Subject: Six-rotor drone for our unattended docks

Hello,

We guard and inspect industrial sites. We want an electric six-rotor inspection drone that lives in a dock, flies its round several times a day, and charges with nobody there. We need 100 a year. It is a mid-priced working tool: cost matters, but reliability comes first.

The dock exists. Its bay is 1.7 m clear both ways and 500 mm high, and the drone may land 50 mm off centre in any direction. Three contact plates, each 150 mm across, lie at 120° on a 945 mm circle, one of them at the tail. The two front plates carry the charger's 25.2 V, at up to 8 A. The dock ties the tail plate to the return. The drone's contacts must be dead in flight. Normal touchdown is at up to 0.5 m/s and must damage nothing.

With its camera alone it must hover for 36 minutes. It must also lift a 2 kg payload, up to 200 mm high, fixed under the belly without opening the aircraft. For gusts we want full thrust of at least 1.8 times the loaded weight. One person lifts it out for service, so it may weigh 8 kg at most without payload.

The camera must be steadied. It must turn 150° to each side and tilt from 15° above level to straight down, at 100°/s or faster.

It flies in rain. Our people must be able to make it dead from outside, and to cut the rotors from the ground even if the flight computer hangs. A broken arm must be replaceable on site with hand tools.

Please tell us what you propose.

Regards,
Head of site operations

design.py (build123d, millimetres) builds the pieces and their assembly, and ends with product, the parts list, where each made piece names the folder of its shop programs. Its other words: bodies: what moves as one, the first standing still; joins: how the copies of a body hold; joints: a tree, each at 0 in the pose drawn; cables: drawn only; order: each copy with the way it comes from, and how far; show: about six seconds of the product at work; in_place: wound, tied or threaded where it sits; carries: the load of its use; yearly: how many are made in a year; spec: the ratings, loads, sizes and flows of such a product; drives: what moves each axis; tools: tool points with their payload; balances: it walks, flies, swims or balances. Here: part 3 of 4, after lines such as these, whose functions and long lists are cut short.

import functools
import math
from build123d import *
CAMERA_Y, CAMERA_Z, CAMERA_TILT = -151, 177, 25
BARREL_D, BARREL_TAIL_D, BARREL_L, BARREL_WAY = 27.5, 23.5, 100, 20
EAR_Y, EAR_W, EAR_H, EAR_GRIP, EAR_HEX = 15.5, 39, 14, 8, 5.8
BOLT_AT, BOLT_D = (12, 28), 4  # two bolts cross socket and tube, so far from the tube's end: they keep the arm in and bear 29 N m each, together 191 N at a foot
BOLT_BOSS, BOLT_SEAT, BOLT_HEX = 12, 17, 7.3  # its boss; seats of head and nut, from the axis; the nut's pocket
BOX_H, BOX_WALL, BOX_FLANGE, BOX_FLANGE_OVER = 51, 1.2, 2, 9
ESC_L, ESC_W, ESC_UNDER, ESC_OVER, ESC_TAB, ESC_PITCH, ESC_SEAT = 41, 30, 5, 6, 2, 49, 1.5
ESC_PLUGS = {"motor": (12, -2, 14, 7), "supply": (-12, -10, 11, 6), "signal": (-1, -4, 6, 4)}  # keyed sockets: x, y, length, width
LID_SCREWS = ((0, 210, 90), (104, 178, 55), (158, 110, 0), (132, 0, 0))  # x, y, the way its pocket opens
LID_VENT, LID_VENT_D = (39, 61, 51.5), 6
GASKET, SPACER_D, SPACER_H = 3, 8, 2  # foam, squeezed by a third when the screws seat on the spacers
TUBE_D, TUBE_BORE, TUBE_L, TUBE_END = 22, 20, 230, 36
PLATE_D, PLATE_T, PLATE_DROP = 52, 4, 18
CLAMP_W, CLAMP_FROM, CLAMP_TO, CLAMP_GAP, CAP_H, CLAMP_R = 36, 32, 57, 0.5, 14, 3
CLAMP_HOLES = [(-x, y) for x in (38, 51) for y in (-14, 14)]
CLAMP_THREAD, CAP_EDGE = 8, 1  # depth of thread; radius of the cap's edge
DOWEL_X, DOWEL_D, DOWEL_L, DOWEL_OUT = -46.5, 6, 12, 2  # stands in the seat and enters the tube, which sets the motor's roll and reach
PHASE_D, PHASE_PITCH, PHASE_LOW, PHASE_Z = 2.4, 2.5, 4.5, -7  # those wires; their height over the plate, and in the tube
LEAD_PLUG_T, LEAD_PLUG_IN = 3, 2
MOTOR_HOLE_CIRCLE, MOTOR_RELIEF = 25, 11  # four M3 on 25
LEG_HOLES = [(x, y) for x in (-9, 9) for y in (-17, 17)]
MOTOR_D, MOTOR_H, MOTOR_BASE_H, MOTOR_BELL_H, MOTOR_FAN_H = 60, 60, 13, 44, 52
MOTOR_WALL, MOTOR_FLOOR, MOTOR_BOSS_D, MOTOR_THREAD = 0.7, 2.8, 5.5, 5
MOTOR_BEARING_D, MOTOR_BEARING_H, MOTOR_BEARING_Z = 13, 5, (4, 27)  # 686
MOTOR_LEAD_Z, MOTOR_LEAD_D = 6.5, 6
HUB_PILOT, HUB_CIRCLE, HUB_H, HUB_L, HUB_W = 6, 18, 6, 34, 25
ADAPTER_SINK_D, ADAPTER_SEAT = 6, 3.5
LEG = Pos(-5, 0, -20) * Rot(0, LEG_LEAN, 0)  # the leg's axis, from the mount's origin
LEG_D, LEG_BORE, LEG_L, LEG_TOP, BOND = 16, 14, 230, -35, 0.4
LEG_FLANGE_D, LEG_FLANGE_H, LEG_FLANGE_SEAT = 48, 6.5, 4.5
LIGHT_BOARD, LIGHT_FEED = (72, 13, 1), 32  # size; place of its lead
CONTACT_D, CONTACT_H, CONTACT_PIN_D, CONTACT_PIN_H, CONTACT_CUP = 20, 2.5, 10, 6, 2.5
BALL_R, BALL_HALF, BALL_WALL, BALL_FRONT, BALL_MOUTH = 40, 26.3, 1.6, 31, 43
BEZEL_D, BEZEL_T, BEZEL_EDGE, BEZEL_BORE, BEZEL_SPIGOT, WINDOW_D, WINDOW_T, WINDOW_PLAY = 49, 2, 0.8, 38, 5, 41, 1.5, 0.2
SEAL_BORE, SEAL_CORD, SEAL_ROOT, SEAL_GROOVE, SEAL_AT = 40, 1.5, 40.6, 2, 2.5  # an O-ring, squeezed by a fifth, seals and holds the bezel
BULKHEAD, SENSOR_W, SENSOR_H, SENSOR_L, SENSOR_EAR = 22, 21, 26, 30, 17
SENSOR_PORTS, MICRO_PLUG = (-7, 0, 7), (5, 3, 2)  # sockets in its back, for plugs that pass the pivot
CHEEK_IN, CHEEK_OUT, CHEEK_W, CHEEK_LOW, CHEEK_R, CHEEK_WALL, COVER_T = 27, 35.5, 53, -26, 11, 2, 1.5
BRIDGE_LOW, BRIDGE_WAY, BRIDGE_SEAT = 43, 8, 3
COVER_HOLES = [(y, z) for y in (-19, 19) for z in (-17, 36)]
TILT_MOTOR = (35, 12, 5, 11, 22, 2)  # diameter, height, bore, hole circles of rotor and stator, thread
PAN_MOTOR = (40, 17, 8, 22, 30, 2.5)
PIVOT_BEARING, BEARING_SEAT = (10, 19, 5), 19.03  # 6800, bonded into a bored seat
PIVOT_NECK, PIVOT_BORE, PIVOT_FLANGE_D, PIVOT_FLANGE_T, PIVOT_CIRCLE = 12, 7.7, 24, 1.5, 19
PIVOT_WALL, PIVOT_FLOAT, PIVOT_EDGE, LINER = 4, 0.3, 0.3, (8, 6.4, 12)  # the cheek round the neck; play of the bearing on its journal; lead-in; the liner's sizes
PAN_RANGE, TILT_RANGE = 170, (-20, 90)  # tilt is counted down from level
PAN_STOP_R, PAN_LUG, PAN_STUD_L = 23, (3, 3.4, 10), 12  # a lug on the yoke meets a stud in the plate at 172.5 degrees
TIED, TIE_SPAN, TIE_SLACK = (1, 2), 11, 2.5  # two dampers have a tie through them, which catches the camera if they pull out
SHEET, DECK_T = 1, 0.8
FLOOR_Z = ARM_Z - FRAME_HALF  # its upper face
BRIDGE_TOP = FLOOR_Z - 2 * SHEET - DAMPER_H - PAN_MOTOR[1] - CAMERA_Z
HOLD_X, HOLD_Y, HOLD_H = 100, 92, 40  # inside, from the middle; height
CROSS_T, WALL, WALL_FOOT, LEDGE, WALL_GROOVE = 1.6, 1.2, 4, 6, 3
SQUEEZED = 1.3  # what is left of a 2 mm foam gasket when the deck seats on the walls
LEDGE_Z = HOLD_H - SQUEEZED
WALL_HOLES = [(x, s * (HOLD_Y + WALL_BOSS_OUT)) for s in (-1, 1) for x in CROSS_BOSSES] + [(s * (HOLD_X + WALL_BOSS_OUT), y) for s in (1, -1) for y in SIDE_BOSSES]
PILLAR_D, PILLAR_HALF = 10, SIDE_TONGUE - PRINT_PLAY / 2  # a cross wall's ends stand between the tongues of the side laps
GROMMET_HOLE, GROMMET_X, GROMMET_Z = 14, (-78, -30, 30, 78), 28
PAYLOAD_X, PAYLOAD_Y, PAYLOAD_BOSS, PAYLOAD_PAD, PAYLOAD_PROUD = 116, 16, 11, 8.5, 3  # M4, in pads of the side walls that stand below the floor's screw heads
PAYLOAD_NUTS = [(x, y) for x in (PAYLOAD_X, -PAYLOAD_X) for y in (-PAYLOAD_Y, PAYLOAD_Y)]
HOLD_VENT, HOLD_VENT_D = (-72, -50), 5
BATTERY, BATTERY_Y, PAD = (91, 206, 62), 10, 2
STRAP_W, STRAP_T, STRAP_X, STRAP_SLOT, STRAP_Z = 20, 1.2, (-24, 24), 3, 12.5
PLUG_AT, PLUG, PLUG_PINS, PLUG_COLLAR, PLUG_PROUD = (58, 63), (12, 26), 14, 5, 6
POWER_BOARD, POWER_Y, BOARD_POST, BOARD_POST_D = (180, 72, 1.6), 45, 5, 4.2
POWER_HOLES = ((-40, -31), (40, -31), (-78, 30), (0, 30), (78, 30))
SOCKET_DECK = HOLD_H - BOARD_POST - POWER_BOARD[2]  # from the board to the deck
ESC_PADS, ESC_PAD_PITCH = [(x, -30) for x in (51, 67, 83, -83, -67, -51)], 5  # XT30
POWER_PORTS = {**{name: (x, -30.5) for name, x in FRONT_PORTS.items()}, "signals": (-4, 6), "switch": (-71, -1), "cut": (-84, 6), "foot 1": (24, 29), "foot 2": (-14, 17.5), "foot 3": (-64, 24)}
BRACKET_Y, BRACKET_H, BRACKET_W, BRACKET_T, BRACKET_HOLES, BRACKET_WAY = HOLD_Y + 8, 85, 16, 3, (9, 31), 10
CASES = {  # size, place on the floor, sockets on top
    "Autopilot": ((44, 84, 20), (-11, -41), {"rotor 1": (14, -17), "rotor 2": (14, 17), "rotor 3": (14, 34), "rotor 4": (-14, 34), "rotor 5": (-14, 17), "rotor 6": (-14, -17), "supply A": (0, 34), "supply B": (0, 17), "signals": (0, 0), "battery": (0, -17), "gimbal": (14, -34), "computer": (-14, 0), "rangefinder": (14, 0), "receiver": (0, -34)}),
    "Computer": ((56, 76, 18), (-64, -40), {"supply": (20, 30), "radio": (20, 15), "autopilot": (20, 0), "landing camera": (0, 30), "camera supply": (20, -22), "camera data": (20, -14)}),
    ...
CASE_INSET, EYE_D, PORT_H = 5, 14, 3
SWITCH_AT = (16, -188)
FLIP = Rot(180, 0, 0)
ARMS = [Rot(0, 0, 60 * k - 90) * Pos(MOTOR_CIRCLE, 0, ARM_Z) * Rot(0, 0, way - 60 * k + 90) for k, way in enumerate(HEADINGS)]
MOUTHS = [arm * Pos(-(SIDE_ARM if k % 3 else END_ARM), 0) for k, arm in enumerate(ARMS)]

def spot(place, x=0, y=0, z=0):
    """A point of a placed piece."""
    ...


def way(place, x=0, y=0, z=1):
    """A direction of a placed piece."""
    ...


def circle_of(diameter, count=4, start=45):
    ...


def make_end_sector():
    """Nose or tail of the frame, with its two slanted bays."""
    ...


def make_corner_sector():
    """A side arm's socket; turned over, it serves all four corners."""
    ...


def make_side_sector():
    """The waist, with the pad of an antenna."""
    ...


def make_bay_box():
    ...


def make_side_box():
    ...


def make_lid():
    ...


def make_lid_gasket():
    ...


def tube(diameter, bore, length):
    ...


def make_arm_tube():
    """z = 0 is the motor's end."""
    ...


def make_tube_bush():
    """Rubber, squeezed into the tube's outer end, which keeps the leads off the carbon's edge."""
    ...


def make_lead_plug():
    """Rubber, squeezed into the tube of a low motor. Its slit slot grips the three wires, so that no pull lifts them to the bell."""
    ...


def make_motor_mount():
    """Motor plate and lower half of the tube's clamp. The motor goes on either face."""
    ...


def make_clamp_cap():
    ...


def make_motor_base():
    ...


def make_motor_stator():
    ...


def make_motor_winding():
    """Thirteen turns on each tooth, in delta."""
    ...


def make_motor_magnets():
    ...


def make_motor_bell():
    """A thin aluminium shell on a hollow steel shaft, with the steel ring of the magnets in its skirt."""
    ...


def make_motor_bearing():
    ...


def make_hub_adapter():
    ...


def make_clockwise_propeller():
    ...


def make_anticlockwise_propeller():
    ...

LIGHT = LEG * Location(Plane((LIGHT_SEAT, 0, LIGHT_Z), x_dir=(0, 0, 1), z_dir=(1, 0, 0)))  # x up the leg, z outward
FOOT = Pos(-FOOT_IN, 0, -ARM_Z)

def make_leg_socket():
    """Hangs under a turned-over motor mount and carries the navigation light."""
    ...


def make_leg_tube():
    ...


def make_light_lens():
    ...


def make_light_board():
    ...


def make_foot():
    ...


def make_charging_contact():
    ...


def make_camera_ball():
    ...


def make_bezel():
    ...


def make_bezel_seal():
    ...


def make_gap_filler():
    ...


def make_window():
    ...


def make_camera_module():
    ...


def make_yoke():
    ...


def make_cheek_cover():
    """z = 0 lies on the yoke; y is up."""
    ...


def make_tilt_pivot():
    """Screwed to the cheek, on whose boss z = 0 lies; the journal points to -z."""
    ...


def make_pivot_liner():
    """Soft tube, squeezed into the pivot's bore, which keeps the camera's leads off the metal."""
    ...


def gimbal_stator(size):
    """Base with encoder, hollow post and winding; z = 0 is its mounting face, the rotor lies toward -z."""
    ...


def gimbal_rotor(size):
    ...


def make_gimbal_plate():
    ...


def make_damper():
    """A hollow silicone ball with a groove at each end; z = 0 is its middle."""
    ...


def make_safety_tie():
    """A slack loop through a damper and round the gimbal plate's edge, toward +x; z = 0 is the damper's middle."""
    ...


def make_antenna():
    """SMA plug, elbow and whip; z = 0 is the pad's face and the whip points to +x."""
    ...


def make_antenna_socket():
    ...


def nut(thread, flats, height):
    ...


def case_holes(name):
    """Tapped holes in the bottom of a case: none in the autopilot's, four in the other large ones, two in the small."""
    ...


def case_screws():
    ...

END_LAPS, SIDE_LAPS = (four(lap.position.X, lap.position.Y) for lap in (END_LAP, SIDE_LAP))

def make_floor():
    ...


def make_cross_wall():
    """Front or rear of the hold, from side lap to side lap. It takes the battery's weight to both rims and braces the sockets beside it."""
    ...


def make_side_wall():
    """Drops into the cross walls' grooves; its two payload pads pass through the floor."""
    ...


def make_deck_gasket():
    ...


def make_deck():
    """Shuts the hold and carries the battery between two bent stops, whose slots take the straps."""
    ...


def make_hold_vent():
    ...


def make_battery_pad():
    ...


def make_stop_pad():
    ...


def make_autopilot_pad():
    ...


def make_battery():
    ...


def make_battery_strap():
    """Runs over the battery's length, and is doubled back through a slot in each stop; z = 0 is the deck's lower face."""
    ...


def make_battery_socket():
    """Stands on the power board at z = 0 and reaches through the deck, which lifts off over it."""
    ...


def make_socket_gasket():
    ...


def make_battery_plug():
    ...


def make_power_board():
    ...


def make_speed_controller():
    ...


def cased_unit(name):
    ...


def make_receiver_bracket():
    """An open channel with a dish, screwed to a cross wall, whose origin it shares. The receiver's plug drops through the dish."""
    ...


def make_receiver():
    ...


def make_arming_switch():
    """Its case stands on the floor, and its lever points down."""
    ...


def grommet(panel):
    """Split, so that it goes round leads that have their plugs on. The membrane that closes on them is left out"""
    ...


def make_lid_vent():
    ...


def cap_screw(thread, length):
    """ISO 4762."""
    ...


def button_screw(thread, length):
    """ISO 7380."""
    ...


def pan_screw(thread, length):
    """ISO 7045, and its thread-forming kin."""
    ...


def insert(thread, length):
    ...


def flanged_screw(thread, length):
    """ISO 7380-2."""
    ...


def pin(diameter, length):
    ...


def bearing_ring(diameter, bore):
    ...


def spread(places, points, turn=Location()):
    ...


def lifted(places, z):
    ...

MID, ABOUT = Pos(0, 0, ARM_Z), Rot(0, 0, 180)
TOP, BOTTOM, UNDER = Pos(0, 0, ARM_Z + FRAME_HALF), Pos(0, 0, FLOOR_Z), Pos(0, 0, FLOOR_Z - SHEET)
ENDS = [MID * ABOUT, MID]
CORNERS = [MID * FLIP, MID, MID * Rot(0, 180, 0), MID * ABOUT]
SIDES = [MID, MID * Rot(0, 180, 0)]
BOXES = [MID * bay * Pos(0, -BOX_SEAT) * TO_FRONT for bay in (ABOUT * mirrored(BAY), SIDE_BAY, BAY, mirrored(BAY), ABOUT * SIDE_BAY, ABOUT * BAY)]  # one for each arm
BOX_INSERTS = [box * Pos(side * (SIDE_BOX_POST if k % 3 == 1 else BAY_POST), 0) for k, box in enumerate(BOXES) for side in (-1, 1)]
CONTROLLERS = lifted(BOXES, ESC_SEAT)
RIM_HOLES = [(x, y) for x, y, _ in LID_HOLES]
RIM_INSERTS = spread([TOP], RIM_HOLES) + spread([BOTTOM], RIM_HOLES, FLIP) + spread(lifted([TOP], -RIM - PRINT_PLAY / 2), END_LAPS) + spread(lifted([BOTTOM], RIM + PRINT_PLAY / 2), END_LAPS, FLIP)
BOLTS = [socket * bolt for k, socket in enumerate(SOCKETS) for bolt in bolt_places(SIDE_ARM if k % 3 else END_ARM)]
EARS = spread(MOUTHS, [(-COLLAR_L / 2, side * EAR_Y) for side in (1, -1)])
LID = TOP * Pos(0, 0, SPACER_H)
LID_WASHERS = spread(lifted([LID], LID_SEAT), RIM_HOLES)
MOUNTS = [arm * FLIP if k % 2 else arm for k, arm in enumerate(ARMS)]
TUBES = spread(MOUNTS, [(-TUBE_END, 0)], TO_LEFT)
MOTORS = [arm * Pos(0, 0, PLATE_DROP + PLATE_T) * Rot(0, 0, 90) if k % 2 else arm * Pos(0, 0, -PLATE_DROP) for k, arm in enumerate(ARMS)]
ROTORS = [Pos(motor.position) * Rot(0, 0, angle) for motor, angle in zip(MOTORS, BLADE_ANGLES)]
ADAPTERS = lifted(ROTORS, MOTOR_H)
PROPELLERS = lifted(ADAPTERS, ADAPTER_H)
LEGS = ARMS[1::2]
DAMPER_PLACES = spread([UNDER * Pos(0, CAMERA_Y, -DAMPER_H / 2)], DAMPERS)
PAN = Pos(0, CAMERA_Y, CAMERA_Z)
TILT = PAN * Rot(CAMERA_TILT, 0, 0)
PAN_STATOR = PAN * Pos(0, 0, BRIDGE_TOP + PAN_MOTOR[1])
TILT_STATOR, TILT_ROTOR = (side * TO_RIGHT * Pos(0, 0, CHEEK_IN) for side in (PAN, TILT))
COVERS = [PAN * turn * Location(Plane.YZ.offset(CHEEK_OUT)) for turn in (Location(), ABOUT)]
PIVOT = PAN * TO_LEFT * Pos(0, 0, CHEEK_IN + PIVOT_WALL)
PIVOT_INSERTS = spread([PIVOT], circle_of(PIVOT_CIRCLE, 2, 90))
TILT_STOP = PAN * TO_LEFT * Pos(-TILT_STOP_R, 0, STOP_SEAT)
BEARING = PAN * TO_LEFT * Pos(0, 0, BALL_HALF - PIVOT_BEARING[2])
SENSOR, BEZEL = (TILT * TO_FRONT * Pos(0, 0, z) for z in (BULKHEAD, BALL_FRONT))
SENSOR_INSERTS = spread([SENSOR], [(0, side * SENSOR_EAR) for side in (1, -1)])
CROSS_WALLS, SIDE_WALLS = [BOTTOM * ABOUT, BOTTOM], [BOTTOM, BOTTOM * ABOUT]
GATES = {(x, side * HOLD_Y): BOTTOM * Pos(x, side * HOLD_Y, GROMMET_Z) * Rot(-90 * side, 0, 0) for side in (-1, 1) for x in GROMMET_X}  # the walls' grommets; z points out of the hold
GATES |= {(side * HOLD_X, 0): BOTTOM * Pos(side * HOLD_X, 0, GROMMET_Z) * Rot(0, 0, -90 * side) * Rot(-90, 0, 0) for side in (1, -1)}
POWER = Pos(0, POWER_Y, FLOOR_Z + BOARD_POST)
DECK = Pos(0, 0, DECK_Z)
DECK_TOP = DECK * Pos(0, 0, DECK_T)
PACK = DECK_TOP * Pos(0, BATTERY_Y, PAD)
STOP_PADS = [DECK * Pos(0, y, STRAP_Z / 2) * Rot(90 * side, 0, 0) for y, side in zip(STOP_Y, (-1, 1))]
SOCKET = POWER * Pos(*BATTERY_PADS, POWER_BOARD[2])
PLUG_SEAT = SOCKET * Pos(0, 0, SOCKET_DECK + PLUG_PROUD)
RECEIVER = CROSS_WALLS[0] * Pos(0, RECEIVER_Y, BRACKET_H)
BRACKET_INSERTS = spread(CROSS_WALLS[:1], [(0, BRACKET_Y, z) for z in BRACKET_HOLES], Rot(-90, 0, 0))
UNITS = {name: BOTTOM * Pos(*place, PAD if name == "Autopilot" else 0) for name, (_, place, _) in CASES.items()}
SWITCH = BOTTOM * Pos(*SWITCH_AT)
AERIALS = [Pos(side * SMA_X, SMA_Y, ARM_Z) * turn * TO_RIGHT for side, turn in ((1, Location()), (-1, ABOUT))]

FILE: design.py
FASTENERS = {
    "Rim insert": RIM_INSERTS,
    "Box insert": BOX_INSERTS,
    "Bracket insert": BRACKET_INSERTS,
    "Sensor insert": SENSOR_INSERTS,
    "Pivot insert": PIVOT_INSERTS,
    "Stop insert": [TILT_STOP],
    "Pillar insert": spread(lifted([MID], PILLAR_HALF), SIDE_LAPS) + spread(lifted([MID], -PILLAR_HALF), SIDE_LAPS, FLIP),
    "Deck insert": spread([DECK], WALL_HOLES),
    "Box screw": lifted(BOX_INSERTS, BOX_FLANGE),
    "Controller screw": spread(CONTROLLERS, [(side * ESC_PITCH / 2, 0, ESC_TAB) for side in (-1, 1)]),
    "Floor screw": spread([UNDER], RIM_HOLES, FLIP),
    "Lower lap screw": spread([UNDER], END_LAPS, FLIP),
    "Lap screw": spread([TOP], END_LAPS),
    "Pillar screw": spread([TOP], SIDE_LAPS) + spread([UNDER], SIDE_LAPS, FLIP),
    "Wall screw": spread([UNDER], WALL_HOLES, FLIP),
    "Arm bolt": lifted(BOLTS, BOLT_SEAT),
    "Arm nut": [bolt * Pos(0, 0, -BOLT_SEAT) * FLIP * Rot(0, 0, 30) for bolt in BOLTS],
    "Mount dowel": spread(MOUNTS, [(DOWEL_X, 0, DOWEL_OUT - TUBE_D / 2 - DOWEL_L)]),
    "Pinch screw": lifted(EARS, EAR_GRIP / 2),
    "Pinch nut": [ear * FLIP * Pos(0, 0, EAR_GRIP / 2) for ear in EARS],
    "Payload nut": spread(lifted([UNDER], -PAYLOAD_PROUD), PAYLOAD_NUTS, FLIP),
    "Lid spacer": spread([TOP], RIM_HOLES),
    "Lid washer": LID_WASHERS,
    "Lid screw": lifted(LID_WASHERS, 0.8),
    "Clamp screw": spread(lifted(MOUNTS, CAP_H), CLAMP_HOLES),
    "Motor screw": spread(lifted(MOTORS, -PLATE_T), circle_of(MOTOR_HOLE_CIRCLE), FLIP),
    "Adapter screw": spread(lifted(ADAPTERS, ADAPTER_SEAT), circle_of(HUB_CIRCLE)),
    "Propeller screw": spread(lifted(PROPELLERS, HUB_H), circle_of(HUB_CIRCLE, 2, 0)),
    "Leg screw": spread(lifted(LEGS, PLATE_DROP - LEG_FLANGE_SEAT), LEG_HOLES, FLIP),
    "Board standoff": spread([UNDER * Pos(0, POWER_Y)], POWER_HOLES),
    "Case screw": spread([UNDER], case_screws(), FLIP),
    "Board screw": spread(lifted([POWER], POWER_BOARD[2]), POWER_HOLES),
    "Deck screw": spread([DECK_TOP], WALL_HOLES),
    "Fitting screw": lifted(BRACKET_INSERTS, BRACKET_T),
    "Pan stator screw": spread(lifted([PAN_STATOR], SHEET), circle_of(PAN_MOTOR[4])),
    "Pan rotor screw": spread([PAN * Pos(0, 0, BRIDGE_TOP - BRIDGE_SEAT)], circle_of(PAN_MOTOR[3]), FLIP),
    "Tilt stator screw": spread(lifted([TILT_STATOR], CHEEK_WALL), circle_of(TILT_MOTOR[4])),
    "Tilt rotor screw": spread(lifted([TILT_ROTOR], -TILT_MOTOR[1] - BALL_WALL), circle_of(TILT_MOTOR[3]), FLIP),
    "Sensor screw": lifted(SENSOR_INSERTS, 1.5),
    "Pivot screw": lifted(PIVOT_INSERTS, PIVOT_FLANGE_T),
    "Tilt stop screw": [TILT_STOP],
    "Pan stop stud": [PAN_STATOR * Pos(0, PAN_STOP_R, SHEET) * FLIP],
    "Cover screw": spread(lifted(COVERS, COVER_T - 1.9), COVER_HOLES),
    "Antenna nut": AERIALS,
    "Switch nut": [UNDER * Pos(*SWITCH_AT) * FLIP],
}


def placed(piece, places):
    return [place * piece for place in places]


if __name__ == "__main__":
    adapter, short_screw = make_hub_adapter(), button_screw(3, 6)
    assembly = Compound(children=[
        *placed(make_end_sector(), ENDS),  # End sector
        *placed(make_corner_sector(), CORNERS),  # Corner sector
        *placed(make_side_sector(), SIDES),  # Side sector
        *placed(make_bay_box(), [BOXES[k] for k in (0, 2, 3, 5)]),  # Bay box
        *placed(make_side_box(), BOXES[1::3]),  # Side box
        *placed(make_speed_controller(), CONTROLLERS),  # Speed controller
        UNDER * make_floor(),  # Floor-1
        *placed(make_cross_wall(), CROSS_WALLS),  # Cross wall
        *placed(make_side_wall(), SIDE_WALLS),  # Side wall
        *placed(grommet(WALL), GATES.values()),  # Wall grommet
        TOP * make_lid_gasket(),  # Lid gasket-1
        LID * make_lid(),  # Lid-1
        *placed(make_lid_vent(), spread([LID], [(side * LID_VENT[0], *LID_VENT[1:]) for side in (1, -1)])),  # Lid vent
        *placed(make_arm_tube(), TUBES),  # Arm tube
        *placed(make_tube_bush(), TUBES[1::2]),  # Tube bush
        *placed(make_lead_plug(), lifted(TUBES[::2], LEAD_PLUG_IN)),  # Lead plug
        *placed(make_motor_mount(), MOUNTS),  # Motor mount
        *placed(make_clamp_cap(), MOUNTS),  # Clamp cap
        *placed(make_motor_base(), MOTORS),  # Motor base
        *placed(make_motor_stator(), MOTORS),  # Motor stator
        *placed(make_motor_winding(), MOTORS),  # Motor winding
        *placed(make_motor_bearing(), spread(MOTORS, [(0, 0, z) for z in MOTOR_BEARING_Z])),  # Motor bearing
        *placed(make_motor_magnets(), ROTORS),  # Motor magnets
        *placed(make_motor_bell(), ROTORS),  # Motor bell
        *placed(adapter, ADAPTERS[::2]),  # Black hub adapter
        *placed(adapter, ADAPTERS[1::2]),  # Red hub adapter
        *placed(make_clockwise_propeller(), PROPELLERS[::2]),  # Clockwise propeller
        *placed(make_anticlockwise_propeller(), PROPELLERS[1::2]),  # Anticlockwise propeller
        *placed(make_leg_socket(), LEGS),  # Leg socket
        *placed(make_light_board(), [leg * LIGHT for leg in LEGS]),  # Light board
        *placed(make_light_lens(), [leg * LIGHT for leg in LEGS]),  # Light lens
        *placed(make_leg_tube(), lifted([leg * LEG for leg in LEGS], LEG_TOP - LEG_L)),  # Leg tube
        *placed(make_foot(), [leg * FOOT for leg in LEGS]),  # Foot
        *placed(make_charging_contact(), [leg * FOOT for leg in LEGS]),  # Charging contact
        *placed(make_damper(), DAMPER_PLACES),  # Damper
        *placed(make_safety_tie(), [DAMPER_PLACES[TIED[0]] * ABOUT, DAMPER_PLACES[TIED[1]]]),  # Safety tie
        PAN_STATOR * make_gimbal_plate(),  # Gimbal plate-1
        PAN_STATOR * gimbal_stator(PAN_MOTOR),  # Pan stator-1
        PAN_STATOR * gimbal_rotor(PAN_MOTOR),  # Pan rotor-1
        PAN * make_yoke(),  # Yoke-1
        *placed(make_cheek_cover(), COVERS),  # Cheek cover
        TILT_STATOR * gimbal_stator(TILT_MOTOR),  # Tilt stator-1
        TILT_ROTOR * gimbal_rotor(TILT_MOTOR),  # Tilt rotor-1
        PIVOT * make_tilt_pivot(),  # Tilt pivot-1
        PIVOT * Pos(0, 0, PIVOT_FLANGE_T - LINER[2]) * make_pivot_liner(),  # Pivot liner-1
        BEARING * bearing_ring(12.9, PIVOT_BEARING[0]),  # Pivot bearing inner ring-1
        BEARING * bearing_ring(PIVOT_BEARING[1], 13.3),  # Pivot bearing outer ring-1
        TILT * make_camera_ball(),  # Camera ball-1
        SENSOR * make_camera_module(),  # Camera module-1
        BEZEL * Pos(0, 0, -BEZEL_SPIGOT) * make_gap_filler(),  # Gap filler-1
        BEZEL * make_bezel(),  # Bezel-1
        BEZEL * Pos(0, 0, -SEAL_AT) * make_bezel_seal(),  # Bezel seal-1
        BEZEL * Pos(0, 0, BEZEL_T - WINDOW_T) * make_window(),  # Window-1
        UNDER * Pos(0, CAMERA_Y) * grommet(SHEET),  # Grommet-1
        POWER * make_power_board(),  # Power board-1
        UNITS["Autopilot"] * Pos(0, 0, -PAD) * make_autopilot_pad(),  # Autopilot pad-1
        UNITS["Autopilot"] * cased_unit("Autopilot"),  # Autopilot-1
        UNITS["Computer"] * cased_unit("Computer"),  # Computer-1
        UNITS["Radio"] * cased_unit("Radio"),  # Radio-1
        UNITS["Gimbal driver"] * cased_unit("Gimbal driver"),  # Gimbal driver-1
        UNITS["Rangefinder"] * cased_unit("Rangefinder"),  # Rangefinder-1
        UNITS["Landing camera"] * cased_unit("Landing camera"),  # Landing camera-1
        SWITCH * make_arming_switch(),  # Arming switch-1
        BOTTOM * Pos(0, 0, LEDGE_Z) * make_deck_gasket(),  # Deck gasket-1
        DECK * make_deck(),  # Deck-1
        DECK_TOP * Pos(*HOLD_VENT) * make_hold_vent(),  # Hold vent-1
        PACK * Pos(0, 0, -PAD) * make_battery_pad(),  # Battery pad-1
        *placed(make_stop_pad(), STOP_PADS),  # Stop pad
        PACK * make_battery(),  # Battery-1
        *placed(make_battery_strap(), spread([DECK], [(x, BATTERY_Y) for x in STRAP_X])),  # Battery strap
        SOCKET * make_battery_socket(),  # Battery socket-1
        SOCKET * Pos(0, 0, SOCKET_DECK - SQUEEZED) * make_socket_gasket(),  # Socket gasket-1
        PLUG_SEAT * make_battery_plug(),  # Battery plug-1
        CROSS_WALLS[0] * make_receiver_bracket(),  # Receiver bracket-1
        RECEIVER * make_receiver(),  # Satellite receiver-1
        *placed(make_antenna_socket(), AERIALS),  # Antenna socket
        *placed(make_antenna(), AERIALS),  # Antenna
        *placed(nut(6.35, 8, 2), FASTENERS["Antenna nut"]),  # Antenna nut
        *placed(nut(6, 8, 2), FASTENERS["Switch nut"]),  # Switch nut
        *placed(insert(4, 6), FASTENERS["Rim insert"]),  # Rim insert
        *placed(insert(3, 5), FASTENERS["Box insert"]),  # Box insert
        *placed(insert(3, 5), FASTENERS["Bracket insert"]),  # Bracket insert
        *placed(insert(2, 4), FASTENERS["Sensor insert"]),  # Sensor insert
        *placed(insert(2, 4), FASTENERS["Pivot insert"]),  # Pivot insert
        *placed(insert(3, 4), FASTENERS["Stop insert"]),  # Stop insert
        *placed(insert(4, 6), FASTENERS["Pillar insert"]),  # Pillar insert
        *placed(insert(3, 5), FASTENERS["Deck insert"]),  # Deck insert
        *placed(button_screw(3, 8), FASTENERS["Box screw"]),  # Box screw
        *placed(pan_screw(2.9, 9.5), FASTENERS["Controller screw"]),  # Controller screw
        *placed(button_screw(4, 10), FASTENERS["Lower lap screw"]),  # Lower lap screw
        *placed(button_screw(4, 8), FASTENERS["Floor screw"]),  # Floor screw
        *placed(button_screw(4, 8), FASTENERS["Lap screw"]),  # Lap screw
        *placed(button_screw(4, 12), FASTENERS["Pillar screw"]),  # Pillar screw
        *placed(pan_screw(2.9, 6.5), FASTENERS["Wall screw"]),  # Wall screw
        *placed(button_screw(BOLT_D, 40), FASTENERS["Arm bolt"]),  # Arm bolt
        *placed(nut(BOLT_D, 7, 5), FASTENERS["Arm nut"]),  # Arm nut
        *placed(pin(DOWEL_D, DOWEL_L), FASTENERS["Mount dowel"]),  # Mount dowel
        *placed(cap_screw(3, 14), FASTENERS["Pinch screw"]),  # Pinch screw
        *placed(nut(3, 5.5, 4), FASTENERS["Pinch nut"]),  # Pinch nut
        *placed(insert(4, 6), FASTENERS["Payload nut"]),  # Payload nut
        *placed(tube(SPACER_D, 4.3, SPACER_H), FASTENERS["Lid spacer"]),  # Lid spacer
        *placed(tube(9, 4.3, 0.8), FASTENERS["Lid washer"]),  # Lid washer
        *placed(cap_screw(4, 10), FASTENERS["Lid screw"]),  # Lid screw
        *placed(cap_screw(3, 20), FASTENERS["Clamp screw"]),  # Clamp screw
        *placed(cap_screw(3, 8), FASTENERS["Motor screw"]),  # Motor screw
        *placed(cap_screw(3, 8), FASTENERS["Adapter screw"]),  # Adapter screw
        *placed(flanged_screw(3, 12), FASTENERS["Propeller screw"]),  # Propeller screw
        *placed(cap_screw(3, 8), FASTENERS["Leg screw"]),  # Leg screw
        *placed(tube(BOARD_POST_D, 3, SHEET + BOARD_POST), FASTENERS["Board standoff"]),  # Board standoff
        *placed(short_screw, FASTENERS["Case screw"]),  # Case screw
        *placed(short_screw, FASTENERS["Board screw"]),  # Board screw
        *placed(short_screw, FASTENERS["Deck screw"]),  # Deck screw
        *placed(button_screw(3, 8), FASTENERS["Fitting screw"]),  # Fitting screw
        *placed(cap_screw(2.5, 4), FASTENERS["Pan stator screw"]),  # Pan stator screw
        *placed(cap_screw(2.5, 6), FASTENERS["Pan rotor screw"]),  # Pan rotor screw
        *placed(pan_screw(2, 5), FASTENERS["Tilt stator screw"]),  # Tilt stator screw
        *placed(pan_screw(2, 4), FASTENERS["Tilt rotor screw"]),  # Tilt rotor screw
        *placed(pan_screw(2, 5), FASTENERS["Sensor screw"]),  # Sensor screw
        *placed(pan_screw(2, 5), FASTENERS["Pivot screw"]),  # Pivot screw

        *placed(button_screw(3, 8), FASTENERS["Tilt stop screw"]),  # Tilt stop screw
        *placed(pin(3, PAN_STUD_L), FASTENERS["Pan stop stud"]),  # Pan stop stud
        *placed(pan_screw(2.2, 6.5), FASTENERS["Cover screw"]),  # Cover screw
    ])




def lead(diameter, finish, *corners, radius=None):
    """A cable in straights and bends through corners; a corner is a point of the frame, or (body, point)."""
    owners = [c[0] if isinstance(c[0] if isinstance(c, tuple) else 0, str) else "frame" for c in corners]
    points = [Vector(c[1] if owner != "frame" else c) for c, owner in zip(corners, owners)]
    ways = [(b - a).normalized() for a, b in zip(points, points[1:])]
    through = [(owners[0], points[0], ways[0])]
    for owner, point, before, after in zip(owners[1:], points[1:], ways, ways[1:]):
        run = max(1, (radius or 3.4 * diameter) * math.tan(math.radians(before.get_angle(after)) / 2))
        through += [(owner, point - before * run, before), (owner, point + after * run, after)]
    through.append((owners[-1], points[-1], ways[-1]))
    return {"d": diameter, "finish": finish, "through": [[owner, tidy(point), tidy(heading, 3)] for owner, point, heading in through]}


def tidy(vector, digits=2):
    return [round(v, digits) for v in vector]


def over(x, y, height):
    """A corner so high above the floor."""
    return Vector(x, y, FLOOR_Z + height)


def rising(point, height):
    """A terminal that faces up, and the corner above it."""
    return [point, over(point.X, point.Y, height)]


def port(name, socket, height=35):
    return rising(spot(UNITS[name], *CASES[name][2][socket], CASES[name][0][2] + PORT_H), height)


def pad(name, height=33):
    return rising(spot(POWER, *POWER_PORTS[name], POWER_BOARD[2]), height)


def gate(x, y, aside=0, up=0, reach=11):
    """The corners outside and inside a wall's grommet; aside counts toward +x in the cross walls, and clockwise round the hold in the side walls."""
    return [spot(GATES[x, y], aside, 0, z) + Vector(0, 0, up) for z in (reach, -reach)]


def terminal(k, plug, out):
    return [spot(CONTROLLERS[k], *ESC_PLUGS[plug][:2], ESC_OVER + z) for z in (-PORT_H, out)]


def abreast(corners, gap):
    """The same way, so far to its left in plan."""
    lefts = [Vector(a.Y - b.Y, b.X - a.X).normalized() for a, b in zip(corners, corners[1:])]
    return [corner + (u + v) * (gap / (1 + u.dot(v))) for corner, u, v in zip(corners, lefts[:1] + lefts, lefts + lefts[-1:])]


ESC_GATES = [(GROMMET_X[3], -HOLD_Y), (HOLD_X, 0), (GROMMET_X[3], HOLD_Y), (GROMMET_X[0], HOLD_Y), (-HOLD_X, 0), (GROMMET_X[0], -HOLD_Y)]
NOSE_LEFT, NOSE_RIGHT, TAIL_LEFT, TAIL_RIGHT = ((x, side * HOLD_Y) for side in (-1, 1) for x in GROMMET_X[1:3])


def motor_leads(k):
    """Under the arm's cross bolts. On a leg arm one sleeve leaves the motor sideways and loops down to the tube; on the others three wires lie low, side by side."""
    beyond, end = -BARREL_L - (40, 33, 30)[k % 3], terminal(k, "motor", (30, 16.5, 25)[k % 3])[::-1]
    if k % 2:
        high = PLATE_DROP + PLATE_T + MOTOR_LEAD_Z
        start = ((0, -22, high), (0, -52, high), (-12, -62, -17), (-20, -17, -19), (-28, -3, -2), (-70, -2.5, -5.5))
        return [lead(MOTOR_LEAD_D, "black rubber", *(spot(ARMS[k], *p) for p in start), spot(MOUTHS[k], beyond, -2.5, -5.5), *end, radius=19)]
    low = PHASE_LOW - PLATE_DROP
    middle = [*(spot(ARMS[k], x, 0, z) for x, z in ((-22, low), (-28.5, low), (-35, PHASE_Z))), spot(MOUTHS[k], beyond, 0, PHASE_Z), *end]
    return [lead(PHASE_D, "black rubber", *abreast(middle, gap)) for gap in (-PHASE_PITCH, 0, PHASE_PITCH)]


def supply_leads(k):
    x, y = ESC_PADS[k]
    out, reach = (8, 8) if k % 3 == 1 else (16, 11)
    middle, left = [*terminal(k, "supply", out), *gate(*ESC_GATES[k], 0, 2, reach)], 1.6 if k in (2, 3) else -1.6
    return [lead(3, colour, *abreast(middle, side * left), *rising(spot(POWER, x + side * ESC_PAD_PITCH / 2, y, POWER_BOARD[2]), 36)[::-1]) for side, colour in ((1, "red rubber"), (-1, "black rubber"))]


def signal_lead(k):
    via = [over(74, 32, 29)] if k == 2 else []  # past the battery socket
    return lead(1.6, "white plastic", *terminal(k, "signal", 6 if k % 3 == 1 else 12), *gate(*ESC_GATES[k], 0, -3.6, 8), *via, *port("Autopilot", f"rotor {k + 1}", 37)[::-1])


def leg_leads(n):
    """From a foot's contact and from its light, through the arm and under its motor's lead to the power board."""
    leg, mouth, way_in = LEGS[n], MOUTHS[2 * n + 1], (ESC_GATES[0], TAIL_RIGHT, ESC_GATES[5])[n]
    contact = [spot(leg * FOOT, 0, 0, CONTACT_H + CONTACT_PIN_H - 3), spot(leg * FOOT, 0, 0, 16), spot(leg * LEG, 0, 0, LEG_TOP - LEG_L + 25), spot(leg * LEG, 0, 2, 21), spot(leg, -45, 4, 2)]
    light = [*(spot(leg * LIGHT, LIGHT_FEED, 0, z) for z in (0, -6)), spot(leg, -11, -2, -5), spot(leg, -45, 4, -2)]

    def inward(y, z, aside):
        return [spot(leg, -80, y, z), spot(mouth, -BARREL_L - 6, y, z), spot(mouth, -BARREL_L - 20, y, z - 11), *gate(*way_in, aside, -1.5)]

    return [
        lead(2.4, ("black rubber", "blue rubber", "red rubber")[n], *contact, *inward(5.5, -4, -2.8), *pad(f"foot {n + 1}", 32)[::-1]),
        lead(2, "grey plastic", *light, *inward(3, -7.5, 2.9), *pad(f"light {n + 1}", 32)[::-1]),
    ]


def battery_lead(side, colour):
    start, top = spot(PACK, 4 * side, BATTERY[1] / 2, 48 - 4 * side), spot(PLUG_SEAT, 0, side * PLUG_PINS / 2, 12)
    turn = start.Y + 22
    return lead(6, colour, start, (start.X, turn, start.Z), (top.X, turn, start.Z), (top.X, top.Y, start.Z), top, radius=19)


def to_gimbal(start, way_in, aside, up, x, y):
    """From a socket in the hold to the top of the pan motor's hollow shaft."""
    return [*start, *gate(*way_in, aside, up)[::-1], over(x, CAMERA_Y + y, GROMMET_Z + up), spot(PAN_STATOR, x, y, 2)]


def down_cheek(side, y, end):
    """On along the yoke's bridge and down one cheek."""
    way_z, wall = (BRIDGE_LOW + BRIDGE_TOP) / 2, CHEEK_OUT - 1.2
    return [("yoke", spot(PAN, *p)) for p in ((side * 1.2, y, way_z), (side * wall, y, way_z), (side * wall, y, end))]


def head_lead(start, way_in, aside, up, n):
    """Through the tilt pivot and round behind the camera module, with slack enough to draw that out of the ball's mouth."""
    y, z, back = 1.4 * (n - 1), SENSOR_PORTS[n], SENSOR_L - BULKHEAD
    head = [spot(PAN, -15, y, 0), *(spot(TILT, *p) for p in ((-15, back + 13, z), (0, back + 13, z), (0, back - MICRO_PLUG[2], z)))]
    return lead(1.3, "black plastic", *to_gimbal(start, way_in, aside, up, -1.2, y), *down_cheek(-1, y, 0), *(("head", p) for p in head))


def joined(diameter, finish, start, end, *via):
    return lead(diameter, finish, *start, *via, *end[::-1])


def names(piece, numbers):
    return [f"{piece}-{n}" for n in numbers]


def share(piece, k, each):
    """The copies of a piece that belong to arm, leg or box k."""
    return names(piece, range(k * each + 1, (k + 1) * each + 1))


def every(piece):
    return share(piece, 0, len(FASTENERS[piece]))


def put(copies, heading=(0, 0, 1), travel=120):
    return {"put": [copies] if isinstance(copies, str) else copies, "from": tidy(heading, 4), "travel": travel}


def drive_in(copies, travel=25):
    """Fasteners come along their own axes; those that lie alike go in one step."""
    steps = {}
    for copy in copies:
        piece, number = copy.rsplit("-", 1)
        steps.setdefault(tuple(tidy(way(FASTENERS[piece][int(number) - 1]), 4)), []).append(copy)
    return [put(alike, heading, travel) for heading, alike in steps.items()]


def group(name, *steps):
    return {"group": name, "steps": [step for item in steps for step in (item if isinstance(item, list) else [item])]}


def sector_of(place):
    """The sector that holds an insert."""
    x, y = place.position.X, place.position.Y
    if abs(y) < LID_SCREWS[2][1]:
        return f"Side sector-{1 if x > 0 else 2}"
    if abs(y) > LID_SCREWS[2][1]:
        return f"End sector-{1 if y < 0 else 2}"
    return f"Corner sector-{(1 if y < 0 else 2) if x > 0 else (3 if y > 0 else 4)}"


def wall_of(place):
    """The wall of the hold that holds an insert or a grommet."""
    x, y = place.position.X, place.position.Y
    return f"Cross wall-{1 if y < 0 else 2}" if abs(y) >= HOLD_Y - 1 else f"Side wall-{1 if x > 0 else 2}"


def owned(pieces, owner_of):
    """The copies of some fasteners, each with the piece that it goes into."""
    return [(f"{piece}-{n + 1}", owner_of(place)) for piece in pieces for n, place in enumerate(FASTENERS[piece])]


def screws_of(holder):
    return [copy for copy, owner in owned(["Floor screw"], sector_of) + owned(["Wall screw"], wall_of) if owner == holder]


INSERTS = owned(("Rim insert", "Box insert"), sector_of) + owned(("Pillar insert", "Deck insert", "Bracket insert", "Payload nut"), wall_of)
WALL_GROMMETS = [(f"Wall grommet-{n + 1}", wall_of(place), way(place)) for n, place in enumerate(GATES.values())]
ARM_SECTORS = ("End sector-1", "Corner sector-1", "Corner sector-2", "End sector-2", "Corner sector-3", "Corner sector-4")
BOX_NAMES = ("Bay box-1", "Side box-1", "Bay box-2", "Bay box-3", "Side box-2", "Bay box-4")
HUBS = [f"{('Black', 'Red')[k % 2]} hub adapter-{k // 2 + 1}" for k in range(6)]
BLADES = [f"{('Clockwise', 'Anticlockwise')[k % 2]} propeller-{k // 2 + 1}" for k in range(6)]
TUBE_RUBBERS = [f"{('Lead plug', 'Tube bush')[k % 2]}-{k // 2 + 1}" for k in range(6)]
ROTOR_JOINTS = [f"rotor {k + 1}" for k in range(6)]
UPWARD, DOWNWARD, RIGHT, LEFT = (0, 0, 1), (0, 0, -1), (1, 0, 0), (-1, 0, 0)


def sector_steps(sector):
    steps = [{"put": [sector]}, *drive_in([copy for copy, holder in INSERTS if holder == sector], 10)]
    for k in range(6):
        if sector_of(BOXES[k]) == sector:
            inward = way(BOXES[k])
            steps += [put(BOX_NAMES[k], inward, 40), *drive_in(share("Box screw", k, 2)), put(f"Speed controller-{k + 1}", inward, 30), *drive_in(share("Controller screw", k, 2))]
    for n, aerial in enumerate(AERIALS):
        if sector_of(aerial) == sector:
            steps += [put(f"Antenna socket-{n + 1}", -way(aerial), 60), put(f"Antenna nut-{n + 1}", way(aerial), 20)]
    return group(sector.lower(), steps)


def wall_steps(wall):
    grommets = [put(copy, outward, 10) for copy, holder, outward in WALL_GROMMETS if holder == wall]
    return group(wall.lower(), {"put": [wall]}, drive_in([copy for copy, holder in INSERTS if holder == wall], 10), grommets)


def screwed_on(copy, steps, heading, travel):
    """A sector or a wall is made ready aside, brought to its stop and screwed to the floor at once."""
    return [steps(copy), put("@" + copy.lower(), heading, travel), *drive_in(screws_of(copy))]


def leg_steps(n):
    leg = LEGS[n]
    down, out = way(leg * LEG, 0, 0, -1), way(leg * LIGHT)
    return group(f"leg {n + 1}", {"put": [f"Leg socket-{n + 1}"]}, put(f"Light board-{n + 1}", out, 20), put(f"Light lens-{n + 1}", out, 20), put(f"Leg tube-{n + 1}", down, 60), put(f"Foot-{n + 1}", down, 40), put(f"Charging contact-{n + 1}", DOWNWARD, 15))


def arm_steps(k):
    """An arm is built and wired on the bench; once it is home, the cross bolts go in over its leads, and then the pinch screws."""
    motor = [f"Motor {part}-{k + 1}" for part in ("base", "stator", "winding", "magnets", "bell")] + share("Motor bearing", k, 2)
    leg = [leg_steps(k // 2), put(f"@leg {k // 2 + 1}", DOWNWARD, 50), *drive_in(share("Leg screw", k // 2, 4))] if k % 2 else []
    outward, open_side = way(ARMS[k], 1, 0, 0), way(MOUNTS[k])
    return [
        group(
            f"arm {k + 1}",
            {"put": [f"Motor mount-{k + 1}"]},
            drive_in(share("Mount dowel", k, 1)),
            put(motor, travel=40),
            drive_in(share("Motor screw", k, 4)),
            leg,
            group(f"tube {k + 1}", {"put": [f"Arm tube-{k + 1}"]}, put(TUBE_RUBBERS[k], outward, 15)),
            put(f"@tube {k + 1}", open_side, 25),
            put(f"Clamp cap-{k + 1}", open_side, 30),
            drive_in(share("Clamp screw", k, 4)),
        ),
        put(f"@arm {k + 1}", outward, 80),
        *drive_in(share("Arm nut", k, 2) + share("Arm bolt", k, 2), 45),
        *drive_in(share("Pinch nut", k, 2) + share("Pinch screw", k, 2)),
    ]


def tapped(thread, pitch, holes, top, bottom):
    return [{"male": False, "d": thread, "pitch": pitch, "from": tidy((x, y, top)), "to": tidy((x, y, bottom))} for x, y in holes]


def male(thread, pitch, start, end):
    return [{"male": True, "d": thread, "pitch": pitch, "from": [0, 0, start], "to": [0, 0, end]}]


def made(folder, material, finish, **more):
    return {"folder": folder, "material": material, "finish": finish, **more}


def bought(name, material, finish, grams, **more):
    return {"bought": name, "material": material, "finish": finish, "grams": grams, **more}


def standard(name, finish="stainless steel"):
    return {"bought": name, "finish": finish}


def in_case(name, title, grams, finish="black anodised"):
    return bought(title, "aluminium case", finish, grams, threads=tapped(3, 0.5, case_holes(name), 0, 6))


NYLON, GREY, ANODISED, CARBON, DARK_STEEL = "#2b2b2e plastic", "#c4c6c6 paint", "black anodised", "#303232 plastic", "blackened stainless steel"
# The motor has 0.13 ohm with its leads. With this propeller, full throttle is 4,000 rpm and 18 A on 22.2 V, and 4,470 rpm and 22 A on a full pack.
MOTOR = "brushless outrunner motor 5010, 200 KV, 24 slots 28 poles, magnets N42SH, 22.2 V 25 A, shaft 6"
PAN_UNIT = "brushless gimbal motor 40 x 17, hollow shaft, with bearings and magnetic encoder, 12 V 1 A, 0.1 N m"
TILT_UNIT = "brushless gimbal motor 35 x 12, hollow shaft, with bearings and magnetic encoder, 12 V 0.8 A, 0.06 N m"
ARMING_SWITCH = "sealed miniature locking lever switch, two poles side by side, red case, 6 mm bush, 3 A"
SMA = "SMA bulkhead socket with nut and RG178 tail"
THRUST = 33  # newtons from each rotor at 4,000 rpm

product = {
    "name": "Six-rotor inspection drone",
    "yearly": 100,
    "balances": True,
    "pieces": {
        # The black nylon pieces are dyed after printing, which has no step of its own
        "End sector": made("end_sector", "PA12", NYLON),
        "Corner sector": made("corner_sector", "PA12", NYLON),
        "Side sector": made("side_sector", "PA12", NYLON),
        "Bay box": made("bay_box", "PA12", NYLON),
        "Side box": made("side_box", "PA12", NYLON),
        "Floor": made("floor", "aluminium 6061-T6", ANODISED),
        "Cross wall": made("cross_wall", "PA12", NYLON),
        "Side wall": made("side_wall", "PA12", NYLON),
        "Deck gasket": made("deck_gasket", "foam", "black foam"),
        "Socket gasket": made("socket_gasket", "foam", "black foam"),
        "Lead plug": made("lead_plug", "rubber EPDM", "black rubber"),
        "Deck": made("deck", "aluminium 5052-H32", ANODISED),
        "Lid": made("lid", "PC", "#6488c6 plastic"),
        "Lid gasket": made("lid_gasket", "foam", "black foam"),
        "Motor mount": made("motor_mount", "aluminium 6061-T6", ANODISED, threads=tapped(3, 0.5, CLAMP_HOLES, -CLAMP_GAP, -CLAMP_GAP - CLAMP_THREAD) + tapped(3, 0.5, LEG_HOLES, -PLATE_DROP, -PLATE_DROP - PLATE_T)),
        "Clamp cap": made("clamp_cap", "aluminium 6061-T6", ANODISED),
        "Black hub adapter": made("hub_adapter", "aluminium 6061-T6", ANODISED),
        "Red hub adapter": made("hub_adapter", "aluminium 6061-T6", "#d8321e anodised"),
        "Leg socket": made("leg_socket", "PA12", NYLON),
        "Light board": made("light_board", "FR4", "white"),
        "Light lens": made("light_lens", "PETG", "translucent white plastic"),
        "Foot": made("foot", "PA12", NYLON),
        "Charging contact": made("charging_contact", "brass C360", "nickel"),
        "Gimbal plate": made("gimbal_plate", "aluminium 6061-T6", ANODISED),
        "Yoke": made("yoke", "PA12", GREY),
        "Cheek cover": made("cheek_cover", "PA12", GREY),
        "Camera ball": made("camera_ball", "PA12", GREY),
        "Tilt pivot": made("tilt_pivot", "aluminium 6061-T6", "aluminium"),
        "Bezel": made("bezel", "aluminium 6061-T6", ANODISED),
        "Power board": made("power_board", "FR4", "black"),
        "Autopilot pad": made("autopilot_pad", "foam", "black foam"),
        "Battery pad": made("battery_pad", "foam", "black foam"),
        "Stop pad": made("stop_pad", "foam", "black foam"),
        "Receiver bracket": made("receiver_bracket", "PA12", NYLON),
        "Arm tube": bought(f"carbon fibre tube, roll-wrapped, {TUBE_D} x {TUBE_BORE} x {TUBE_L}, a quarter of its plies at 45 degrees, ground to h9, cut and drilled to order", "carbon fibre and epoxy", CARBON, 23.5),
        "Tube bush": bought(f"rubber cable grommet for a {TUBE_BORE} mm bore", "rubber", "black rubber", 0.6),
        "Leg tube": bought(f"carbon fibre tube, roll-wrapped, {LEG_D} x {LEG_BORE} x {LEG_L}", "carbon fibre and epoxy", CARBON, 17.5),
        "Clockwise propeller": bought("carbon propeller 21 x 7 inch, two blades, clockwise", "carbon fibre and epoxy", "#444646 plastic", 38),
        "Anticlockwise propeller": bought("carbon propeller 21 x 7 inch, two blades, anticlockwise", "carbon fibre and epoxy", "#444646 plastic", 38),
        "Motor base": bought(MOTOR, "aluminium 7075", ANODISED, 26, threads=tapped(3, 0.5, circle_of(MOTOR_HOLE_CIRCLE), 0, MOTOR_THREAD)),
        "Motor stator": bought(MOTOR, "laminated silicon steel, 0.2 mm, insulated", "green paint", 67),
        "Motor winding": bought(MOTOR, "copper wire, varnished, 45 % fill", "copper", 29),
        "Motor bearing": bought(MOTOR, "bearing steel", "steel", 2.5),
        "Motor magnets": bought(MOTOR, "neodymium", "nickel", 20),  # twenty-eight magnets, drawn as one ring
        "Motor bell": bought(MOTOR, "aluminium and steel", ANODISED, 58, threads=tapped(3, 0.5, circle_of(HUB_CIRCLE), MOTOR_H, MOTOR_H - MOTOR_THREAD)),
        "Speed controller": bought("brushless speed controller 40 A, 6S 22.2 V, three-phase driver, potted, with sealed plugs", "aluminium case", ANODISED, 26),
        "Pan stator": bought(PAN_UNIT, "aluminium, steel and copper", ANODISED, 32, threads=tapped(2.5, 0.45, circle_of(PAN_MOTOR[4]), 0, -4)),
        "Pan rotor": bought(PAN_UNIT, "aluminium, steel and magnets", ANODISED, 24, threads=tapped(2.5, 0.45, circle_of(PAN_MOTOR[3]), -PAN_MOTOR[1], 3.7 - PAN_MOTOR[1])),
        "Tilt stator": bought(TILT_UNIT, "aluminium, steel and copper", ANODISED, 18, threads=tapped(2, 0.4, circle_of(TILT_MOTOR[4]), 0, -4)),
        "Tilt rotor": bought(TILT_UNIT, "aluminium, steel and magnets", ANODISED, 14, threads=tapped(2, 0.4, circle_of(TILT_MOTOR[3]), -TILT_MOTOR[1], 3.7 - TILT_MOTOR[1])),
        "Pivot bearing inner ring": standard("BEARING 6800", "steel"),
        "Pivot bearing outer ring": standard("BEARING 6800", "steel"),
        "Pivot liner": bought("silicone sleeve {} x {}, {} long".format(*LINER), "silicone", "white rubber", 0.25),
        "Camera module": bought("daylight zoom camera module, with an inertial sensor on a socket of its own, 5 V 3 W", "aluminium case", ANODISED, 32),
        "Gap filler": bought("thermal gap filler, silicone-free putty, 3 W/mK", "acrylic resin with alumina", "grey plastic", 0.3),
        "Window": bought(f"optical glass window {WINDOW_D} x {WINDOW_T}, coated against reflection", "glass", "#37494b glass", 5),
        "Bezel seal": standard(f"ORING {SEAL_BORE}x{SEAL_CORD}", "black rubber"),
        "Damper": bought("gimbal damping ball 14, for 7 mm holes", "silicone", "black rubber", 1.3),
        "Safety tie": bought("cable tie 2.5 x 100, nylon, 80 N", "nylon", "black plastic", 0.2, flexible=True),
        "Grommet": bought("split rubber membrane grommet for a 14 mm hole in 1 mm sheet", "rubber", "black rubber", 0.6),
        "Wall grommet": bought("split rubber membrane grommet for a 14 mm hole in a 1.2 mm wall", "rubber", "black rubber", 0.6),
        "Hold vent": bought("self-adhesive breather patch 12, for a 5 mm hole", "PTFE membrane", "white plastic", 0.05),
        "Lid vent": bought("sintered breather plug 6 x 3", "sintered bronze", "brass", 0.5),
        "Autopilot": in_case("Autopilot", "flight controller with three inertial units and barometer, two supply inputs, 5 V 3 W", 60),
        "Computer": in_case("Computer", "mission computer, 12 V 8 W, with 5 V outlets", 70),
        "Radio": in_case("Radio", "data radio 2.4 GHz, two antenna ports and a switched output, 12 V 6 W", 45),
        "Gimbal driver": in_case("Gimbal driver", "two-axis brushless gimbal driver, 12 V 2 A", 14),
        "Rangefinder": in_case("Rangefinder", "sealed laser rangefinder module, 5 V 0.5 W", 12),
        "Landing camera": in_case("Landing camera", "sealed landing camera module, 5 V 1 W", 10),
        "Satellite receiver": bought("sealed satellite receiver with patch antenna and compass, 5 V 0.5 W", "plastic case", "black plastic", 32),
        "Battery": bought("lithium polymer battery pack 6S 22.2 V 22 Ah, 200 A, with fuse, balancing, protection board, thermistor and data port", "lithium cells in foil", "#202226 plastic", 2400),
        "Battery strap": bought("hook-and-loop battery strap 20 x 400", "webbing fabric", "black fabric", 6, flexible=True),
        "Battery socket": bought("anti-spark battery connector 150 A, two poles, keyed, upright board socket with collar", "nylon and gilt brass", "yellow plastic", 20),
        "Battery plug": bought("anti-spark battery connector 150 A, two poles, keyed, cable plug", "nylon and gilt brass", "yellow plastic", 11),
        "Arming switch": bought(ARMING_SWITCH, "plastic and brass", "#c8281e plastic", 4.5, threads=male(6, 0.75, 0, -8)),  # thrown by hand; its lever is drawn in one with its case
        "Switch nut": bought("panel nut M6 x 0.75", "brass", "nickel", 0.4, threads=tapped(6, 0.75, [(0, 0)], 0, 2)),
        "Antenna socket": bought(SMA, "brass", "gold", 4, threads=male(6.35, 0.706, 0, 11)),
        "Antenna nut": bought("SMA panel nut 1/4-36", "brass", "gold", 0.4, threads=tapped(6.35, 0.706, [(0, 0)], 0, 2)),
        "Antenna": bought("dipole whip antenna 2.4 GHz with SMA elbow", "plastic and brass", "black plastic", 14, threads=tapped(6.35, 0.706, [(0, 0)], 6, 11.5)),
        "Board standoff": standard("STANDOFF M3x6"),
        **{piece: standard("INSERT M4x6", "brass") for piece in ("Rim insert", "Pillar insert", "Payload nut")},
        **{piece: standard("INSERT M3x5", "brass") for piece in ("Box insert", "Bracket insert", "Deck insert")},
        "Stop insert": standard("INSERT M3x4", "brass"),
        **{piece: standard("INSERT M2x4", "brass") for piece in ("Sensor insert", "Pivot insert")},
        # Each machine screw without a lock nut has a nylon locking patch, which its name leaves out
        **{piece: standard("ISO7380 M3x8") for piece in ("Box screw", "Fitting screw", "Tilt stop screw")},
        "Controller screw": standard("TAPPING 2.9x9.5"),
        "Lower lap screw": standard("ISO7380 M4x10"),
        "Floor screw": standard("ISO7380 M4x8"),
        "Lap screw": standard("ISO7380 M4x8"),
        "Pillar screw": standard("ISO7380 M4x12"),
        "Wall screw": standard("TAPPING 2.9x6.5"),
        "Arm bolt": standard("ISO7380 M4x40", DARK_STEEL),
        "Arm nut": standard("ISO10511 M4", DARK_STEEL),
        "Mount dowel": standard(f"ISO2338 {DOWEL_D}x{DOWEL_L}"),
        "Pinch screw": standard("ISO4762 M3x14", DARK_STEEL),  # nipped to 0.1 N m, which nylon bears for good: they only keep the tube from rattling
        "Pinch nut": standard("ISO10511 M3", DARK_STEEL),
        "Lid spacer": bought(f"aluminium round spacer M4 x {SPACER_H}, plain, outside {SPACER_D}", "aluminium", ANODISED, 0.2),
        "Lid washer": standard("ISO7089 M4"),
        "Lid screw": standard("ISO4762 M4x10"),
        "Clamp screw": standard("ISO4762 M3x20"),  # 0.6 N m each: 9 MPa on the whole seat and 95 MPa round the tube; grip and dowel hold about 20 N m and 22 N m
        "Motor screw": standard("ISO4762 M3x8"),
        "Adapter screw": standard("ISO4762 M3x8"),
        "Propeller screw": bought("flanged button head screw ISO 7380-2 M3 x 12, with nylon locking patch", "stainless steel A2", "stainless steel", 0.9, threads=male(3, 0.5, 0, -12)),  # 0.6 N m: 35 MPa under the flange
        "Leg screw": standard("ISO4762 M3x8"),
        **{piece: standard("ISO7380 M3x6") for piece in ("Case screw", "Board screw", "Deck screw")},
        "Pan stator screw": standard("ISO4762 M2.5x4"),
        "Pan rotor screw": standard("ISO4762 M2.5x6"),
        **{piece: standard("ISO7045 M2x5") for piece in ("Tilt stator screw", "Sensor screw", "Pivot screw")},
        "Pan stop stud": standard(f"STUD M3x{PAN_STUD_L}"),
        "Tilt rotor screw": standard("ISO7045 M2x4"),
        "Cover screw": standard("TAPPING 2.2x6.5"),
    },
    "bodies": {
        "frame": ["Floor-1"],
        **{ROTOR_JOINTS[k]: [f"Motor bell-{k + 1}", f"Motor magnets-{k + 1}", HUBS[k], BLADES[k], *share("Adapter screw", k, 4), *share("Propeller screw", k, 2)] for k in range(6)},
        "yoke": ["Yoke-1", "Pan rotor-1", "Tilt stator-1", "Tilt pivot-1", "Pivot liner-1", "Pivot bearing inner ring-1", "Cheek cover-1", "Cheek cover-2", *every("Pan rotor screw"), *every("Tilt stator screw"), *every("Cover screw"), *every("Pivot insert"), *every("Pivot screw"), "Stop insert-1", "Tilt stop screw-1"],
        "head": ["Camera ball-1", "Tilt rotor-1", "Pivot bearing outer ring-1", "Camera module-1", "Gap filler-1", "Bezel-1", "Bezel seal-1", "Window-1", *every("Tilt rotor screw"), *every("Sensor insert"), *every("Sensor screw")],
    },
    "joins": [
        # The inserts are knurled and melted in, not pressed cold
        *([copy, holder, "press"] for copy, holder in INSERTS),
        *([copy, "Yoke-1", "press"] for copy in every("Pivot insert") + every("Stop insert")),
        *([copy, "Camera ball-1", "press"] for copy in every("Sensor insert")),
        *([f"Arm tube-{k + 1}", holder, "clamp"] for k in range(6) for holder in (ARM_SECTORS[k], f"Motor mount-{k + 1}", f"Clamp cap-{k + 1}")),
        # A light is bedded in neutral silicone, which also fills the hole of its lead.
        *([f"{a}-{n}", f"{b}-{n}", "glue"] for n in (1, 2, 3) for a, b in (("Leg tube", "Leg socket"), ("Leg tube", "Foot"), ("Charging contact", "Foot"), ("Light board", "Leg socket"), ("Light lens", "Leg socket"))),
        *([f"Damper-{n}", plate, "snap"] for n in (1, 2, 3, 4) for plate in ("Gimbal plate-1", "Floor-1")),
        *([f"Safety tie-{n + 1}", f"Damper-{k + 1}", "tie"] for n, k in enumerate(TIED)),
        *([rubber, f"Arm tube-{k + 1}", "press"] for k, rubber in enumerate(TUBE_RUBBERS)),
        *([f"Mount dowel-{k + 1}", f"Motor mount-{k + 1}", "press"] for k in range(6)),
        # Self-clinching: the sheet flows into an undercut that isn't drawn
        *([copy, "Floor-1", "press"] for copy in every("Board standoff")),
        ["Pan stop stud-1", "Gimbal plate-1", "press"],
        # The walls are bedded in sealant, on the floor and in their grooves.
        *([f"{wall} wall-{n}", "Floor-1", "glue"] for wall in ("Cross", "Side") for n in (1, 2)),
        *([copy, wall, "snap"] for copy, wall, _ in WALL_GROMMETS),
        ["Grommet-1", "Floor-1", "snap"],
        *([a, b, "glue"] for a, b in (("Pivot bearing outer ring-1", "Camera ball-1"), ("Window-1", "Bezel-1"), ("Autopilot pad-1", "Floor-1"), ("Autopilot-1", "Autopilot pad-1"), ("Battery pad-1", "Deck-1"), ("Stop pad-1", "Deck-1"), ("Stop pad-2", "Deck-1"), ("Hold vent-1", "Deck-1"), ("Socket gasket-1", "Battery socket-1"), ("Satellite receiver-1", "Receiver bracket-1"), ("Lid vent-1", "Lid-1"), ("Lid vent-2", "Lid-1"))),
        *([f"Battery strap-{n}", held, "tie"] for n in (1, 2) for held in ("Battery-1", "Deck-1")),
        ["Battery plug-1", "Battery socket-1", "press"],  # held by its sprung contacts, and pulled by hand
        ["Pivot liner-1", "Tilt pivot-1", "press"],
        *(["Bezel seal-1", seat, "press"] for seat in ("Bezel-1", "Camera ball-1")),
        ["Battery socket-1", "Power board-1", "solder"],
    ],
    "joints": [
        *({"name": name, "type": "hinge", "on": "frame", "moves": name, "at": tidy(ROTORS[k].position), "axis": [0, 0, 1 if k % 2 else -1]} for k, name in enumerate(ROTOR_JOINTS)),
        {"name": "pan", "type": "hinge", "on": "frame", "moves": "yoke", "at": tidy(PAN_STATOR.position), "axis": [0, 0, 1], "range": [-PAN_RANGE, PAN_RANGE]},
        {"name": "tilt", "type": "hinge", "on": "yoke", "moves": "head", "at": tidy(PAN.position), "axis": [1, 0, 0], "range": [end - CAMERA_TILT for end in TILT_RANGE]},  # from 20 above level to straight down
    ],
    "drives": [
        *({"joint": name, "by": [f"Motor stator-{k + 1}", f"Motor bell-{k + 1}"], "rated": 0.5, "peak": 0.85, "speed": 24000, "brake": False} for k, name in enumerate(ROTOR_JOINTS)),
        {"joint": "pan", "by": ["Pan stator-1", "Pan rotor-1"], "rated": 0.06, "peak": 0.1, "speed": 120, "brake": False},
        {"joint": "tilt", "by": ["Tilt stator-1", "Tilt rotor-1"], "rated": 0.03, "peak": 0.06, "speed": 120, "brake": False},
    ],
    "carries": [{"on": every("Payload nut"), "newtons": 20}],
    # The payload hangs under the floor's middle, from the four payload nuts.
    "tools": [{"on": "Floor-1", "at": tidy(UNDER.position), "payload_kg": 2}, {"on": "Window-1", "at": tidy(spot(BEZEL, 0, 0, BEZEL_T)), "payload_kg": 0}],
    # Rails
    #   22.2 V, 30 A in hover, 135 A at full throttle on a full pack: battery > anti-spark plug, 8 AWG > power board, whose shunt tells the autopilot the current both ways.
    #   A switching transistor for each speed controller > XT30 plug > 16 AWG, 22 A at most > the 40 A controller.
    #   One more for the avionics > six converters of 2 A, each behind its own fuse:
    #     5 V, 0.8 A, twice > the autopilot's two supply inputs; it feeds receiver and rangefinder.
    #     12 V, 1.1 A > computer, whose 5 V outlets feed both cameras.
    #     12 V, 0.5 A > radio.
    #     12 V, 0.2 A > three lights.
    #     12 V, 1.8 A peak > gimbal driver.
    #   25.2 V, 8 A, from the dock's charger: foot 3 > 15 A fuse > charge switch > battery, and back by foot 1, 18 AWG. The switch has no diode's drop, so the charger sees the pack.
    #   It closes only while the dock ties foot 2, which is pulled up to 5 V, to its return and the autopilot, which reads cells and thermistor over the pack's data lead, allows it.
    #   That 5 V and the switch's own drive come from the charger's side of the switch, so that off the dock all three feet are dead.
    # Rotor motors: three 18 AWG phases from each speed controller, which the autopilot commands by a signal lead. No brakes or encoders.
    # Pan and tilt motors: a three-phase lead and an encoder lead each, from the gimbal driver, which reads the head's inertial sensor by a lead of its own.
    # Camera module: a supply and a data lead from the computer.
    # Stop: the arming switch is the main switch. Open, it turns off all seven transistors, and the aircraft is dead with its lid on.
    #   From the ground station, the radio's switched output cuts the six drives the same way. Neither passes through the autopilot.
    # A lead of several cores is drawn as one strand, without its plug and the ties that lace it
    "cables": [
        *(cable for k in range(6) for cable in motor_leads(k)),
        *(cable for k in range(6) for cable in supply_leads(k)),
        *(signal_lead(k) for k in range(6)),
        *(cable for n in range(3) for cable in leg_leads(n)),
        battery_lead(1, "red rubber"),
        battery_lead(-1, "black rubber"),
        joined(1.6, "grey plastic", [spot(PACK, -8, BATTERY[1] / 2 + y, 30) for y in (0, 12)], port("Autopilot", "battery"), over(-30, 123, GROMMET_Z + 2), *gate(*TAIL_LEFT, 0, 2)),
        joined(2, "red plastic", pad("autopilot A", 35), port("Autopilot", "supply A")),
        joined(2, "red plastic", pad("autopilot B", 35), port("Autopilot", "supply B")),
        joined(2, "grey plastic", pad("signals", 37), port("Autopilot", "signals", 37)),
        joined(2, "red plastic", pad("computer"), port("Computer", "supply", 33)),
        joined(2, "red plastic", pad("radio", 29), port("Radio", "supply", 29)),
        joined(2, "red plastic", pad("gimbal", 26), port("Gimbal driver", "supply", 26)),
        joined(1.6, "red plastic", pad("switch"), rising(spot(SWITCH, 0, 0, 16), 30), over(-40, -60, 33), *gate(*NOSE_LEFT, 0, 3)[::-1]),
        joined(1.6, "yellow plastic", pad("cut", 30), port("Radio", "cut", 30), over(30, 24, 30)),
        joined(1.6, "grey plastic", port("Autopilot", "gimbal", 33), port("Gimbal driver", "autopilot", 33)),
        joined(1.6, "grey plastic", port("Autopilot", "computer", 33), port("Computer", "autopilot", 33)),
        joined(1.6, "grey plastic", port("Autopilot", "rangefinder"), port("Rangefinder", "lead", 31), *gate(*TAIL_RIGHT, 0, 3)[::-1]),
